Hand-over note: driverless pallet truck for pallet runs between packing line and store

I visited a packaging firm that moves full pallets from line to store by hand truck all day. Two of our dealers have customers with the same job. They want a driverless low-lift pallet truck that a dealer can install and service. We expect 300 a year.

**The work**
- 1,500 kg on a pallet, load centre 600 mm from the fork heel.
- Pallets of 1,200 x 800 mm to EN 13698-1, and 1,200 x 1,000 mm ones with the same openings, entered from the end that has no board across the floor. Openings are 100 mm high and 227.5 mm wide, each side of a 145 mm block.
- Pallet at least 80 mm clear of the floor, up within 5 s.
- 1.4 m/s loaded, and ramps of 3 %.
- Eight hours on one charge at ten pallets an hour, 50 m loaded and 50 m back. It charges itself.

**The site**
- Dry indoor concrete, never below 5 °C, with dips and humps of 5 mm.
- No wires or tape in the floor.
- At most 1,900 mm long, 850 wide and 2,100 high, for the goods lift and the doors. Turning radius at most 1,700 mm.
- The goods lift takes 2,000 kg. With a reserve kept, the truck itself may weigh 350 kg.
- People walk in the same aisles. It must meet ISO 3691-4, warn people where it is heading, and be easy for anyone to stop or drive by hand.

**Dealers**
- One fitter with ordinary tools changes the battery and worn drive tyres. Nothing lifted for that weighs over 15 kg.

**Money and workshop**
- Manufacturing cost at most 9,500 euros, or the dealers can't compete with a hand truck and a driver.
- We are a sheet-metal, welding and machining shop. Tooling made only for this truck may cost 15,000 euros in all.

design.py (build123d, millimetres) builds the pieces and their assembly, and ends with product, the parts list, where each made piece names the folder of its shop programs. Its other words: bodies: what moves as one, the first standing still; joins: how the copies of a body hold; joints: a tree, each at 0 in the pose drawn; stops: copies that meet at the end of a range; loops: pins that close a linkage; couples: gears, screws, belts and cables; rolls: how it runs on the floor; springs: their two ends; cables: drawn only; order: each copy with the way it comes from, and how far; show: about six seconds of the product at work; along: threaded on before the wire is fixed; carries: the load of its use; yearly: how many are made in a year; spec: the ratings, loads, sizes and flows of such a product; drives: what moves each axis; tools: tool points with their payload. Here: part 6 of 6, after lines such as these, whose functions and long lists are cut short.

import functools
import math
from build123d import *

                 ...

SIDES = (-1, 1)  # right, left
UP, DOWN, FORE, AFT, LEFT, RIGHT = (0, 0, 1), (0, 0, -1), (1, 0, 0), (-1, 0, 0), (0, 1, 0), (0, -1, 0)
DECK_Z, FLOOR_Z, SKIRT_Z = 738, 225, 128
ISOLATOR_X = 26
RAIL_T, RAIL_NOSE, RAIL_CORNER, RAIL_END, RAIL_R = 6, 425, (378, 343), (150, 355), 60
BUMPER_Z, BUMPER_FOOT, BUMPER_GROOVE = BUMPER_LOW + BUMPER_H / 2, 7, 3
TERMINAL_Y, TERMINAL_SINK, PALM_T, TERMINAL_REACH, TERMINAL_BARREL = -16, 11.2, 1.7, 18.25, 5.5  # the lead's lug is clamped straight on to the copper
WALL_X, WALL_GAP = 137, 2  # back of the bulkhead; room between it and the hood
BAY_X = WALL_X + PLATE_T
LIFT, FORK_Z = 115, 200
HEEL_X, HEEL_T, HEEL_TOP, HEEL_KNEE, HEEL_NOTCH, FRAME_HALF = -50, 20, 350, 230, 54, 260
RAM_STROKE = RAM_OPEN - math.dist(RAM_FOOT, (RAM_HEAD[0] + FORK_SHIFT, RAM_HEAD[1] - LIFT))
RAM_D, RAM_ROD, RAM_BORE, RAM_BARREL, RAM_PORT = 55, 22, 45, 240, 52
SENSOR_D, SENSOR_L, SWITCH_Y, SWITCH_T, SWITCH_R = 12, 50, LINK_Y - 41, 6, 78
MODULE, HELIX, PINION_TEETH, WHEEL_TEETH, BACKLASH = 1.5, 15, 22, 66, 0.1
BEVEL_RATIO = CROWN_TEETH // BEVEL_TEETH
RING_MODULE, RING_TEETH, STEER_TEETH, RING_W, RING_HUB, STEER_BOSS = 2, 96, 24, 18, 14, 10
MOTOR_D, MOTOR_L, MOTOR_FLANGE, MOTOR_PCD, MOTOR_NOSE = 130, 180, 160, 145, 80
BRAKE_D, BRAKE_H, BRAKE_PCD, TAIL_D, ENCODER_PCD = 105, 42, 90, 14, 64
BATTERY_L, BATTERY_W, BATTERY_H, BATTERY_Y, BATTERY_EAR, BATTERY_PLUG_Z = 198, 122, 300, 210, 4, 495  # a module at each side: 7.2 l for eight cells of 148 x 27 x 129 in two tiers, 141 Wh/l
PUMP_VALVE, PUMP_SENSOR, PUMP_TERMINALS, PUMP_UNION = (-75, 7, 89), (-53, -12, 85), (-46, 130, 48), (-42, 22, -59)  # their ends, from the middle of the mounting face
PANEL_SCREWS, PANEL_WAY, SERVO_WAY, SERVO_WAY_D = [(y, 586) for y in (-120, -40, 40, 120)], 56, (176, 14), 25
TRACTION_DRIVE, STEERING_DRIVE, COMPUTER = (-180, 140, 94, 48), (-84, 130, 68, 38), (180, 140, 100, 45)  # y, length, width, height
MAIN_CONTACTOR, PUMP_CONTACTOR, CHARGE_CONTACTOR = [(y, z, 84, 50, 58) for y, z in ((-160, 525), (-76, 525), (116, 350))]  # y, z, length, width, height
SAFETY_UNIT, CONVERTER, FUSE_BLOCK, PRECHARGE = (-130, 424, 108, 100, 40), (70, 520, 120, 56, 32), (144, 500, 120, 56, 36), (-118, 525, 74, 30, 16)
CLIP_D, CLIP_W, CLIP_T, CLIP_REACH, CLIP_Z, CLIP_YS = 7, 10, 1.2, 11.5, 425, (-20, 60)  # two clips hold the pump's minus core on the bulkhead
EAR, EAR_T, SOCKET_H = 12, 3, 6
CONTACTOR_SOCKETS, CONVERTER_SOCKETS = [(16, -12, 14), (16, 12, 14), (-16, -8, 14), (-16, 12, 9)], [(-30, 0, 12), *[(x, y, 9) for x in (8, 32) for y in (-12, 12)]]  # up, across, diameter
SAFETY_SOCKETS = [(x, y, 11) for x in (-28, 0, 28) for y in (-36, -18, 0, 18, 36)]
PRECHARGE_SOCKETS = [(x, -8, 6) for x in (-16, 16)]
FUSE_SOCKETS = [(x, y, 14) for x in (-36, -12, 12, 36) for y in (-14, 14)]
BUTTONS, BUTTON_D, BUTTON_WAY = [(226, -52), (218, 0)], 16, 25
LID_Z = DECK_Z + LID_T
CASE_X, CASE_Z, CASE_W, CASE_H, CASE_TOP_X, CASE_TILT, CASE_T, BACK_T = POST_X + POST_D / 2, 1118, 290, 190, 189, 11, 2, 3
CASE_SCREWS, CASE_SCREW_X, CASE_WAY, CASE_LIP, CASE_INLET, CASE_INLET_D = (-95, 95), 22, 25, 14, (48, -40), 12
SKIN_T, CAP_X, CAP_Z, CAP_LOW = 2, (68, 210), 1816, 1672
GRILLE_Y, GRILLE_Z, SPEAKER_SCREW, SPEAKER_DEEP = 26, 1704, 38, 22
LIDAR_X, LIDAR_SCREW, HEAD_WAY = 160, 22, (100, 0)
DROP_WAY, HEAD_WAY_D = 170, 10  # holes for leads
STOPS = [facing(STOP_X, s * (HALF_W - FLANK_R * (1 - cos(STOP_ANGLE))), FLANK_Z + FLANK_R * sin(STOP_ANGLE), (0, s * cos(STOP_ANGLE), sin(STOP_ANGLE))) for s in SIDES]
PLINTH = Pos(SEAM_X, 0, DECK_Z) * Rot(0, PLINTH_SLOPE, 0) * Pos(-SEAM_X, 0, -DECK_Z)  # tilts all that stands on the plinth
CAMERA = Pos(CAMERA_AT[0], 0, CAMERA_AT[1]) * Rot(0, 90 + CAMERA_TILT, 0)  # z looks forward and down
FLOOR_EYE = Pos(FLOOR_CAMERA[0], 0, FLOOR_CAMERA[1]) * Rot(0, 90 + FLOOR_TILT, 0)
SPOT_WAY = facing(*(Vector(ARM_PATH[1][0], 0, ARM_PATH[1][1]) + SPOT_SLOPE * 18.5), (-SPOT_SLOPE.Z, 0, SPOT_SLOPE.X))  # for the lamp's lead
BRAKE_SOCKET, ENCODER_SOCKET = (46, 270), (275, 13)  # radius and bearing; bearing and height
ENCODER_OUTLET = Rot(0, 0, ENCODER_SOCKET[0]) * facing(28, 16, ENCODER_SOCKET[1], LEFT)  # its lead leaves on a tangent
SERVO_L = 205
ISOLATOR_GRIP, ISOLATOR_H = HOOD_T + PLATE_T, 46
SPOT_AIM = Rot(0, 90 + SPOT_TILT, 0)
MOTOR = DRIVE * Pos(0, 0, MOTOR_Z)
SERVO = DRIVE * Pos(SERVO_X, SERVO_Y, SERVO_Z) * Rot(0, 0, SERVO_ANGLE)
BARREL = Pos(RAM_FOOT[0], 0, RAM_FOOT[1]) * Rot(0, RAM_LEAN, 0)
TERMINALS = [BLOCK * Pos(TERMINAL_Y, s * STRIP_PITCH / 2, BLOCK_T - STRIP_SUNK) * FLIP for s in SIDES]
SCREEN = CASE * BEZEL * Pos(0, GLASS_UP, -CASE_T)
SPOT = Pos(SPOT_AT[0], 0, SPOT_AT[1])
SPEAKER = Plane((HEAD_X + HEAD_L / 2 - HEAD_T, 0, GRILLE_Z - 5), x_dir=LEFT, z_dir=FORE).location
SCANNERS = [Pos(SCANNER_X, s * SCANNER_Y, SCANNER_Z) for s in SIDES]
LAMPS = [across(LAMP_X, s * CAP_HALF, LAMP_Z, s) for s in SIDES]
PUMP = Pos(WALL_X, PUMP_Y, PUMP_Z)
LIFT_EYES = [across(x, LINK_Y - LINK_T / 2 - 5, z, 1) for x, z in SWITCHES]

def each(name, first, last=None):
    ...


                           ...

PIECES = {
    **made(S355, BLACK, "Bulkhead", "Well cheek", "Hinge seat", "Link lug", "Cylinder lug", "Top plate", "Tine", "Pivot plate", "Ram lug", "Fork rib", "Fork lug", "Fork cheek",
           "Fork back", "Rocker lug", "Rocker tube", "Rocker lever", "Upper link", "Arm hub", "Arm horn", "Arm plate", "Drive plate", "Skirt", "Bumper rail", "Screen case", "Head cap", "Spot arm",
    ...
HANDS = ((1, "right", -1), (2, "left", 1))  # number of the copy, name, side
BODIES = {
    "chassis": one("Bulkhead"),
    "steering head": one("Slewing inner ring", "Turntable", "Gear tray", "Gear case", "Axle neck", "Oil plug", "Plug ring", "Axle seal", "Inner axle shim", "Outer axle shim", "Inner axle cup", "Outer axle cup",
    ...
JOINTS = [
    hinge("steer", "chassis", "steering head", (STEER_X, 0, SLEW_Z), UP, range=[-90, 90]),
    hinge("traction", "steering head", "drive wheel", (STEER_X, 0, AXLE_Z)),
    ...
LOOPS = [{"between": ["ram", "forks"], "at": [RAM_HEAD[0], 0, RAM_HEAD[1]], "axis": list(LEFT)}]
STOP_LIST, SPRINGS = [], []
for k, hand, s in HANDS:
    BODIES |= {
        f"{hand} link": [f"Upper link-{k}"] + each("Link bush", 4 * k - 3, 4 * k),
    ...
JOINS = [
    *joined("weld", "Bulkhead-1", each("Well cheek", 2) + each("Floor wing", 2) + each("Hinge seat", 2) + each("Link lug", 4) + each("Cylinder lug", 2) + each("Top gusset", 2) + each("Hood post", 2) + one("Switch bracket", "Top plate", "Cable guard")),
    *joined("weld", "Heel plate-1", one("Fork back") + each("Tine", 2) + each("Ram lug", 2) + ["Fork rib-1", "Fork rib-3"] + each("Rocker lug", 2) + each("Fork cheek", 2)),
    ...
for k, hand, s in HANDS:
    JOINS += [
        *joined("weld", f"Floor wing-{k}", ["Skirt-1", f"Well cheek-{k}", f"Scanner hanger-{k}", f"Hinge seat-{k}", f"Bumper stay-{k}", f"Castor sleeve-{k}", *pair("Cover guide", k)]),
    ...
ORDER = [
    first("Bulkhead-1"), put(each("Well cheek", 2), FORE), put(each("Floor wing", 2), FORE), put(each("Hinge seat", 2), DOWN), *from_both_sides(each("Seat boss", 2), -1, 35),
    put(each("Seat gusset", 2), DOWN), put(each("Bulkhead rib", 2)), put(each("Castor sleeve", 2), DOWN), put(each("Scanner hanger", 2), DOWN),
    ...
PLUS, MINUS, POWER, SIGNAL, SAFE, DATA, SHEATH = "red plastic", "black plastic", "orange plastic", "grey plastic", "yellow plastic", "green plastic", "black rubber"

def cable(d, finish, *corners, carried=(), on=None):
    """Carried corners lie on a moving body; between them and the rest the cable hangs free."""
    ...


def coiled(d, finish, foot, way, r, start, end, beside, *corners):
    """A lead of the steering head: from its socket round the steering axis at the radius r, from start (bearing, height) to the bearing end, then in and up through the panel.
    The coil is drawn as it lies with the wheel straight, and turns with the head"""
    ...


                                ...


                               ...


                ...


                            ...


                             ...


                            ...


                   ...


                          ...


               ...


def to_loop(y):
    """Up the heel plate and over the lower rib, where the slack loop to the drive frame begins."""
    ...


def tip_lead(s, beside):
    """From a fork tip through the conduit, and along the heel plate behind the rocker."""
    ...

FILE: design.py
MAIN, PUMP_RELAY, CHARGE_RELAY = [sockets_of(u, CONTACTOR_SOCKETS) for u in (MAIN_CONTACTOR, PUMP_CONTACTOR, CHARGE_CONTACTOR)]
FUSES, CONVERTS, SAFETY, RESISTOR = [sockets_of(*u) for u in ((FUSE_BLOCK, FUSE_SOCKETS), (CONVERTER, CONVERTER_SOCKETS), (SAFETY_UNIT, SAFETY_SOCKETS), (PRECHARGE, PRECHARGE_SOCKETS))]
RIGHT_PLUG, LEFT_PLUG = [[(BAY_X - 26, s * BATTERY_Y + y, BATTERY_PLUG_Z + z) for y, z in ((-8, -4), (8, -4), (0, 6))] for s in SIDES]  # minus, plus, signals
STRIP_ENDS = [spot(p, TERMINAL_REACH, 0, TERMINAL_BARREL / 2 + 0.2) for p in TERMINALS]
ISOLATOR_POLES = [(ISOLATOR_X, s * 24, DECK_Z - ISOLATOR_GRIP - ISOLATOR_H / 2) for s in SIDES]
PUMP_POLES = [spot(PUMP * Pos(*PUMP_TERMINALS), s * 6) for s in SIDES]
CLIP_X = WALL_X - CLIP_T - CLIP_D / 2
CABLES = [
    cable(12, SHEATH, (86, -129, 215), (95, -152, 231), spot(PUMP, *PUMP_UNION),
          on="barrel", carried=[spot(BARREL, 0, -52, RAM_PORT), spot(BARREL, 0, -76, RAM_PORT), spot(BARREL, 9, -99, RAM_PORT + 16)]),
    *[coiled(7, POWER, spot(MOTOR, 0, -r, 170), UP, r, (-66, 515), 225, 7.5 * k, (265 + 8 * k, -70, 676), (265 + 8 * k, -205 + 8 * k, 676), (322, -205 + 8 * k, 676), top_of(TRACTION_DRIVE, -25 + 8 * k))
      for k, r in ((-1, 69), (0, 76.5), (1, 84))],  # traction motor
    coiled(5, MINUS, spot(MOTOR, *polar(*BRAKE_SOCKET), MOTOR_L + BRAKE_H + SOCKET_H), UP, 52, (-70, 557), 405, -3.5, (302, -70, 688), (322, -158, 672), top_of(TRACTION_DRIVE, 22)),  # brake
    coiled(6, DATA, spot(MOTOR * Pos(0, 0, MOTOR_L + BRAKE_H) * ENCODER_OUTLET), way_of(ENCODER_OUTLET), 60, (10, 549), 405, 3.5, (288, -70, 690), (300, -150, 680), (322, -176, 672), top_of(TRACTION_DRIVE, 4)),  # encoder
    cable(4, MINUS, spot(SPEAKER, z=-SPEAKER_DEEP), (172, 0, GRILLE_Z - 5), lane(11, 6, GRILLE_Z - 5), lane(11, 5, 1218), (140, 0, 1218), spot(SCREEN, 0, 14, -46), spot(SCREEN, 0, 14, -26)),  # loudspeaker
    cable(7, PLUS, RIGHT_PLUG[1], (92, -202, 491), (90, -196, 702), (26, -150, 702), ISOLATOR_POLES[0]),  # battery plus
    cable(7, POWER, RIGHT_PLUG[0], (92, -218, 491), (106, -218, bridge(7)), (106, 218, bridge(7)), (92, 218, 491), LEFT_PLUG[1]),  # from module to module
    cable(7, MINUS, LEFT_PLUG[0], (93, 202, 491), lug(FUSES[5], LEFT)),  # battery minus
    cable(7, PLUS, ISOLATOR_POLES[1], (26, 100, 702), (72, 130, 702), (70, 130, 536), FUSES[6]),  # isolator to fuses
    cable(7, PLUS, FUSES[4], (61, 130, 512), (63.5, 130, bridge(7)), (63.5, -148, bridge(7)), lug(MAIN[1], UP)),  # 100 A fuse to main contactor
    cable(7, PLUS, MAIN[2], (48, -168, 509), (48, -64, 541), PUMP_RELAY[1]),  # main contactor to pump contactor
    cable(3, PLUS, RESISTOR[1], (75, -126, 541), lug(MAIN[1], LEFT)),  # precharge resistor to the main contactor's live pole
    cable(3, PLUS, RESISTOR[0], (100, -126, 509), (75, -126, 523), (75, -172, 523), lug(MAIN[0], DOWN)),  # and to its switched pole
    cable(7, PLUS, lug(MAIN[0], UP), (75, -172, 631), rear_of(TRACTION_DRIVE, 8)),  # traction plus
    cable(7, MINUS, lug(FUSES[7], UP), (98, 158, bridge(7)), (98, -75, bridge(7)), (98, -121, 631), (98, -160, 631), rear_of(TRACTION_DRIVE, 20)),  # traction minus
    cable(7, PLUS, lug(PUMP_RELAY[2], DOWN), (75, -84, 485), (85, -70, 442), PUMP_POLES[0]),  # pump plus
    cable(7, MINUS, lug(FUSES[1], DOWN), (97, 158, CLIP_Z), (CLIP_X, 85, CLIP_Z), (CLIP_X, -70, CLIP_Z), (97, -70, 365), PUMP_POLES[1]),  # pump minus
    cable(7, PLUS, front_of(TRACTION_DRIVE, 24), (354, -156, 631), (354, -102, 631), front_of(STEERING_DRIVE, -18)),  # steering plus
    cable(7, MINUS, front_of(TRACTION_DRIVE, 12), (368, -168, 631), (368, -90, 631), front_of(STEERING_DRIVE, -6)),  # steering minus
    cable(8, POWER, spot(SERVO, z=SERVO_L + 10), spot(SERVO, z=SERVO_L + 40), (*SERVO_WAY, 574), (*SERVO_WAY, 686), (194, -63, 686), top_of(STEERING_DRIVE, 21, -1)),  # steering servo
    cable(6, POWER, FUSES[2], (73, 130, 488), (73, 70, 490), CONVERTS[0]),  # converter's supply
    cable(5, PLUS, STRIP_ENDS[1], (427, 10, 203), (403, 38, 203), (393, 84, 203), (393, 153, 203), (133, 150, 199), (133, 150, 290), (75, 162, 335), (75, 162, 366), lug(CHARGE_RELAY[1], LEFT)),  # charging plus
    cable(5, PLUS, lug(CHARGE_RELAY[0], UP), (75, 104, 395), (97, 130, 440), lug(FUSES[0], DOWN)),  # charging contactor to 50 A fuse
    cable(3, SIGNAL, lug(CHARGE_RELAY[1], DOWN), lug(CHARGE_RELAY[3], UP, 9)),  # the strips' voltage, into the coil's lead
    cable(5, MINUS, STRIP_ENDS[0], (427, 10, 159), (403, 38, 159), (393, 84, 159), (393, 153, 159), (330, 149, 190), (133, 156, 190), (133, 172, 350), (76, 170, 430), (76, 158, 488), FUSES[3]),  # charging minus
    cable(4, DATA, RIGHT_PLUG[2], (104, -210, 501), (118, -204, bridge(4)), (118, 198, bridge(4)), (118, 198, 638), rear_of(COMPUTER, 18, 29)),  # CAN and wake, right battery module
    cable(4, DATA, LEFT_PLUG[2], (103, 210, 501), (126, 210, 624), rear_of(COMPUTER, 30, 15)),  # CAN and wake, left battery module
    cable(5, POWER, CONVERTS[4], (75, 82, 552), (75, 82, 648), (199.5, 112, 648), plug("supply")),  # board's supply
    cable(5, POWER, CONVERTS[2], (57, 82, 528), (57, 82, 631), (64, 204, 631), (165, 204, 631), (177, 218, 631), rear_of(COMPUTER, 38)),  # computer's supply
    cable(5, POWER, CONVERTS[3], (77, 58, 552), (77, 62, bridge(5)), (77, -110, bridge(5)), (72, -112, 452), SAFETY[13]),  # safety controller's supply
    cable(4.5, POWER, spot(SCREEN, 0, -14, -26), spot(SCREEN, 0, -14, -46), (140, 0, 1208), lane(12, 0, 1208), (97, 0, 699), (97, 54, 699), (71, 54, 680), (71, 58, 528), CONVERTS[1]),  # screen's supply
    cable(4.5, DATA, spot(SCREEN, -14, 0, -26), spot(SCREEN, -14, 0, -42), (136, -5, 1213), lane(7, -5, 1213), (89, -5, bridge(4.5)), (89, 153, bridge(4.5)), (89, 153, 638), rear_of(COMPUTER, -27, 29)),  # screen's network

    cable(4.5, SHEATH, (101.5, -92, 754.5), (122, -88, 763), (92, -62, 792), (66, -52, 850), (63, -42, 910), (80, -30, 965), (92, -28, 1096), (CASE_X + CASE_INLET[0], CASE_INLET[1], 1096),
          (CASE_X + CASE_INLET[0], CASE_INLET[1], 1140), (150, 18, 1185), (140, 6, 1213), lane(7, 5, 1212), (71, 5, bridge(4.5)), (71, -112, bridge(4.5)), (64, -112, 424), SAFETY[8]),  # pendant, from the end of its coil
    cable(5, DATA, (LIDAR_X - 12, 0, CAP_Z), (LIDAR_X - 12, 0, 1796), (93, 0, 1772), (93, 0, 1722), lane(-6, 0, 1695), (79, 0, 623), (131, 0, 623), (131, 161, 623),
          rear_of(COMPUTER, -19)),  # navigation laser
    cable(4, MINUS, spot(CAMERA), spot(CAMERA, z=-26), (102, 7, 1752), (102, 7, 1722), lane(-8, 8, 1695), (77, 12, 631), (121, 12, 631), (121, 170, 631), rear_of(COMPUTER, -10)),  # depth camera
    cable(4, MINUS, spot(FLOOR_EYE, z=-6), spot(FLOOR_EYE, z=-20), (DROP_WAY, 0, 1644), (DROP_WAY, 0, 1680), lane(1, 0, 1680), (86, 0, 660), (86, 179, 660), (86, 179, 631),
          rear_of(COMPUTER, -1)),  # floor camera
    cable(4, MINUS, spot(SPOT * SPOT_AIM, 22, 0, -25), spot(SPOT * SPOT_AIM, 22, 0, -35), spot(SPOT_WAY, z=-12), (186, -10, 1802), (102, -7, 1760), (102, -7, 1722), lane(-8, -8, 1695),
          (77, -12, 658), (132, -12, 658), (132, 112, 658), (234, 112, 658), plug("spot")),  # spotlight
    cable(4, MINUS, spot(LAMPS[0]), spot(LAMPS[0], z=-28), lane(0, -11, 1690), (85, -11, 672), (123, -11, 672), (123, 75, 672), (123, 75, 644), (254, 75, 644), (254, 112, 644),
          plug("right lamp")),  # right lamp
    cable(4, MINUS, spot(LAMPS[1]), spot(LAMPS[1], z=-28), lane(0, 11, 1690), (85, 11, 669), (85, 120, 669), (132, 120, 657), (231, 120, 657), (265.5, 112, 657), plug("left lamp")),  # left lamp
    cable(4, SAFE, MAIN[3], (58, -148, 509), (58, -148, 452), SAFETY[11]),  # main contactor's coil and mirror contact
    cable(5, SAFE, spot(STOPS[0], z=-47), spot(STOPS[0], z=-66), (98, -232, 580), (108, -232, 465), (70, -232, 465), (70, -232, 575), (54, -196, 575), (54, -196, 424), (54, -148, 424), SAFETY[6]),  # right stop button
    cable(5, SAFE, spot(STOPS[1], z=-47), spot(STOPS[1], z=-66), (72, 232, 580), (72, 232, 465), (113, 232, 465), (113, 232, bridge(5)), (113, -112, bridge(5)), (104, -114, 505), (66, -130, 480),
          (66, -130, 424), SAFETY[7]),  # left stop button
    cable(4, SAFE, SAFETY[10], (76, -166, 452), (76, -204, 470), (76, -204, 631), rear_of(TRACTION_DRIVE, -24)),  # safe torque off and logic supply
    cable(4, SAFE, SAFETY[9], (56, -94, 424), (56, -82, 470), (56, -82, 642), (56, 36, 642), (296, 36, 642), (296, 80, 642), (288.5, 112, 642), plug("safety")),  # the relay contact that feeds the board's coil outputs
    cable(5, SAFE, spot(SCANNERS[0], 0, 32, -20), (342, -150, 162), (130, -154, 162), (130, -38, 162), (130, -38, 346), (130, -166, 346), (69, -166, 346), (69, -166, 396), SAFETY[0]),  # right scanner
    cable(5, SAFE, spot(SCANNERS[1], 0, -32, -20), (342, 150, 162), (128, 153, 162), (128, 38, 162), (128, 38, 355), (128, -130, 355), (70, -130, 355), (70, -130, 396), SAFETY[2]),  # left scanner
    cable(4, SHEATH, (RAIL_END[0] + 0.6, RAIL_END[1] + 12, BUMPER_Z), (131, 368, BUMPER_Z), (133, 330, BUMPER_Z), (133, 330, 262), (126, 160, 262), (133, 46, 262), (133, 46, 363), (133, -148, 363), (75, -148, 363), (75, -148, 396),
          SAFETY[1]),  # safety edge
    cable(4, DATA, plug("bus"), (277, 112, 660), (277, 144, 660), (342, 144, 660), (342, 144, 631), front_of(COMPUTER, -36)),  # CAN, computer to board
    cable(4, DATA, front_of(COMPUTER, -24), (345, 156, 631), (345, -74, 631), front_of(STEERING_DRIVE, 10)),  # CAN, computer to steering drive
    cable(4, DATA, top_of(STEERING_DRIVE, -14, -1), (199, -98, 672), (194, -150, 672), top_of(TRACTION_DRIVE, 30, -1)),  # CAN, logic supply and safe torque off between the drives
    cable(4, DATA, SAFETY[5], (68, -166, 424), (68, -186, 470), (68, -186, 631), rear_of(TRACTION_DRIVE, -6)),  # speed, from the traction drive
    cable(4, DATA, SAFETY[14], (62, -94, 452), (55, -97, 631), rear_of(STEERING_DRIVE, -13)),  # steering angle, from the steering drive
    cable(4, DATA, SAFETY[12], (74, -130, 452), (83, -113, 510), (83, -113, bridge(4)), (83, 190, bridge(4)), (83, 190, 631), rear_of(COMPUTER, 10)),  # CAN, safety controller to computer
    cable(4, SIGNAL, plug("pump"), (222.5, 112, 654), (222.5, -72, 654), (90, -72, 654), (90, -72, 580), (58, -52, 570), (58, -52, 530), (58, -64, 509), PUMP_RELAY[3]),  # pump contactor's coil
    cable(4, SIGNAL, CHARGE_RELAY[3], (56, 128, 334), (62, 120, 560), (49, 120, 651), (150, 84, 654), (200, 84, 660), (288.5, 84, 660), (288.5, 48, 660), plug("charge")),  # charging contactor's coil
    cable(4, SIGNAL, spot(PUMP, *PUMP_VALVE), (62, -193, 654), (112, -78, 654), (170, -78, 654), (211, -78, 660), (211, 112, 653), plug("valve")),  # lowering valve
    cable(4, SIGNAL, spot(PUMP, *PUMP_SENSOR), (84, -212, 386), (126, -186, 430), (126, -192, 656), (126, -84, 656), (241, -84, 656), (241, 26, 648), (277, 48, 648), plug("pressure")),  # pressure sensor
    cable(4, SIGNAL, (106, 60, 265), (106, 60, 381), (106, 104, 448), (118, 104, 549), (125, 101, 633), (173, 70, 633), (199.5, 48, 648), plug("right tip"), on="forks", carried=tip_lead(-1, 64)),  # right tip sensor
    cable(4, SIGNAL, (106, 70, 265), (106, 70, 380), (106, 109, 444), (125, 109, 562), (125, 107, 632), (183, 72, 632), (211, 48, 656), plug("left tip"), on="forks", carried=tip_lead(1, 70)),  # left tip sensor
    cable(4, SIGNAL, (106, 50, 265), (106, 50, 380), (106, 96, 448), (124, 102, 476), (124, 102, 570), (124, 86, 638), (222.5, 86, 638), (222.5, 48, 643), plug("pallet"),
          on="forks", carried=[(-22, 50, 235), *to_loop(50)]),  # pallet sensor
    cable(4, SIGNAL, spot(LIFT_EYES[0], z=-SENSOR_L), spot(LIFT_EYES[0], z=-SENSOR_L - 24), (59, 150, 560), (53, 159, 645), (234, 165, 668), (234, 48, 668), plug("up")),  # upper lift switch
    cable(4, SIGNAL, spot(LIFT_EYES[1], z=-SENSOR_L), spot(LIFT_EYES[1], z=-SENSOR_L - 18), (57, 171, 647), (254, 171, 668), (254, 48, 663), plug("down")),  # lower lift switch
    cable(4, SIGNAL, spot(PLINTH, *BUTTONS[0], LID_Z - 32), (225, -52, 694), (225, -130, 694), (255, -130, 694), (255, -30, 694), (255, -30, 663), (265.5, 48, 654), plug("pause")),  # pause button
    cable(4, SAFE, spot(PLINTH, *BUTTONS[1], LID_Z - 32), (217, 0, 694), (217, 90, 694), (187, 90, 694), (187, -20, 700), (160, -60, 670), (160, -60, 648), (85, -60, 648), (55, -112, 648), (56, -112, 396), SAFETY[3]),  # reset button
]

product = {
    "name": "Driverless low-lift pallet truck, 1,500 kg",
    "yearly": 300,
    "pieces": PIECES,
    "bodies": BODIES,
    "joins": JOINS,
    "joints": JOINTS,
    "loops": LOOPS,
    "stops": STOP_LIST,
    "springs": SPRINGS,
    "couples": [
        {"follows": "bevel shaft", "drive": "traction", "ratio": BEVEL_RATIO, "between": ["Bevel pinion-1", "Crown wheel-1"]},
        {"follows": "rotor", "drive": "bevel shaft", "ratio": -WHEEL_TEETH / PINION_TEETH, "between": ["Motor pinion-1", "Helical wheel-1"]},
        {"follows": "steering pinion", "drive": "steer", "ratio": -RING_TEETH / STEER_TEETH, "between": ["Steering pinion-1", "Ring gear-1"]},
    ],
    "drives": [
        {"joint": "traction", "by": ["Traction motor-1", "Traction rotor-1"], "rated": 95, "peak": 280, "speed": 850, "brake": True},  # 4.8 N m x 21 x 0.94; 1.4 m/s
        {"joint": "steer", "by": ["Steering servo-1", "Steering output-1"], "rated": 150, "peak": 240, "speed": 90},  # the reducer's 40 and 64 N m x 4 x 0.94; the drive's current limit is set to them
        {"joint": "lift", "by": ["Cylinder barrel-1", "Cylinder rod-1"], "rated": 19000, "peak": 19800, "speed": 27, "brake": True},  # 120 and 125 bar on 45 mm; the brake is the pump pack's check valve
    ],
    "tools": [{"on": "Tine-1", "at": [HEEL_X - 600, 0, FORK_Z], "payload_kg": 1500}],
    "carries": [{"on": each("Tine", 2), "newtons": 14700}],
    "rolls": {"along": [1, 0, 0], "driven_by": "traction",
              "wheels": [["traction", "Drive tyre-1"]] + [[f"{hand} {joint}", f"{name}-{k}"] for k, hand, s in HANDS for joint, name in (("roller", "Load roller"), ("castor wheel", "Castor wheel"))]},
    "cables": CABLES,
    "order": ORDER,
    "show": [
        {"move": {"lift": -round(RAM_STROKE, 1)}, "seconds": 1.2}, {"move": {"traction": -360}, "seconds": 1.2}, {"move": {"lift": 0}, "seconds": 1.2},
        {"light": True, "move": {"traction": 240}, "seconds": 1.5}, {"move": {"steer": 90}, "seconds": 0.6}, {"move": {"steer": -90}, "seconds": 0.9}, {"move": {"steer": 0}, "seconds": 0.6},
    ],
    "spec": {"grams": 270000, "volts": 51.2, "run_hours": 8, "size": [1700, None, 1870]},
}
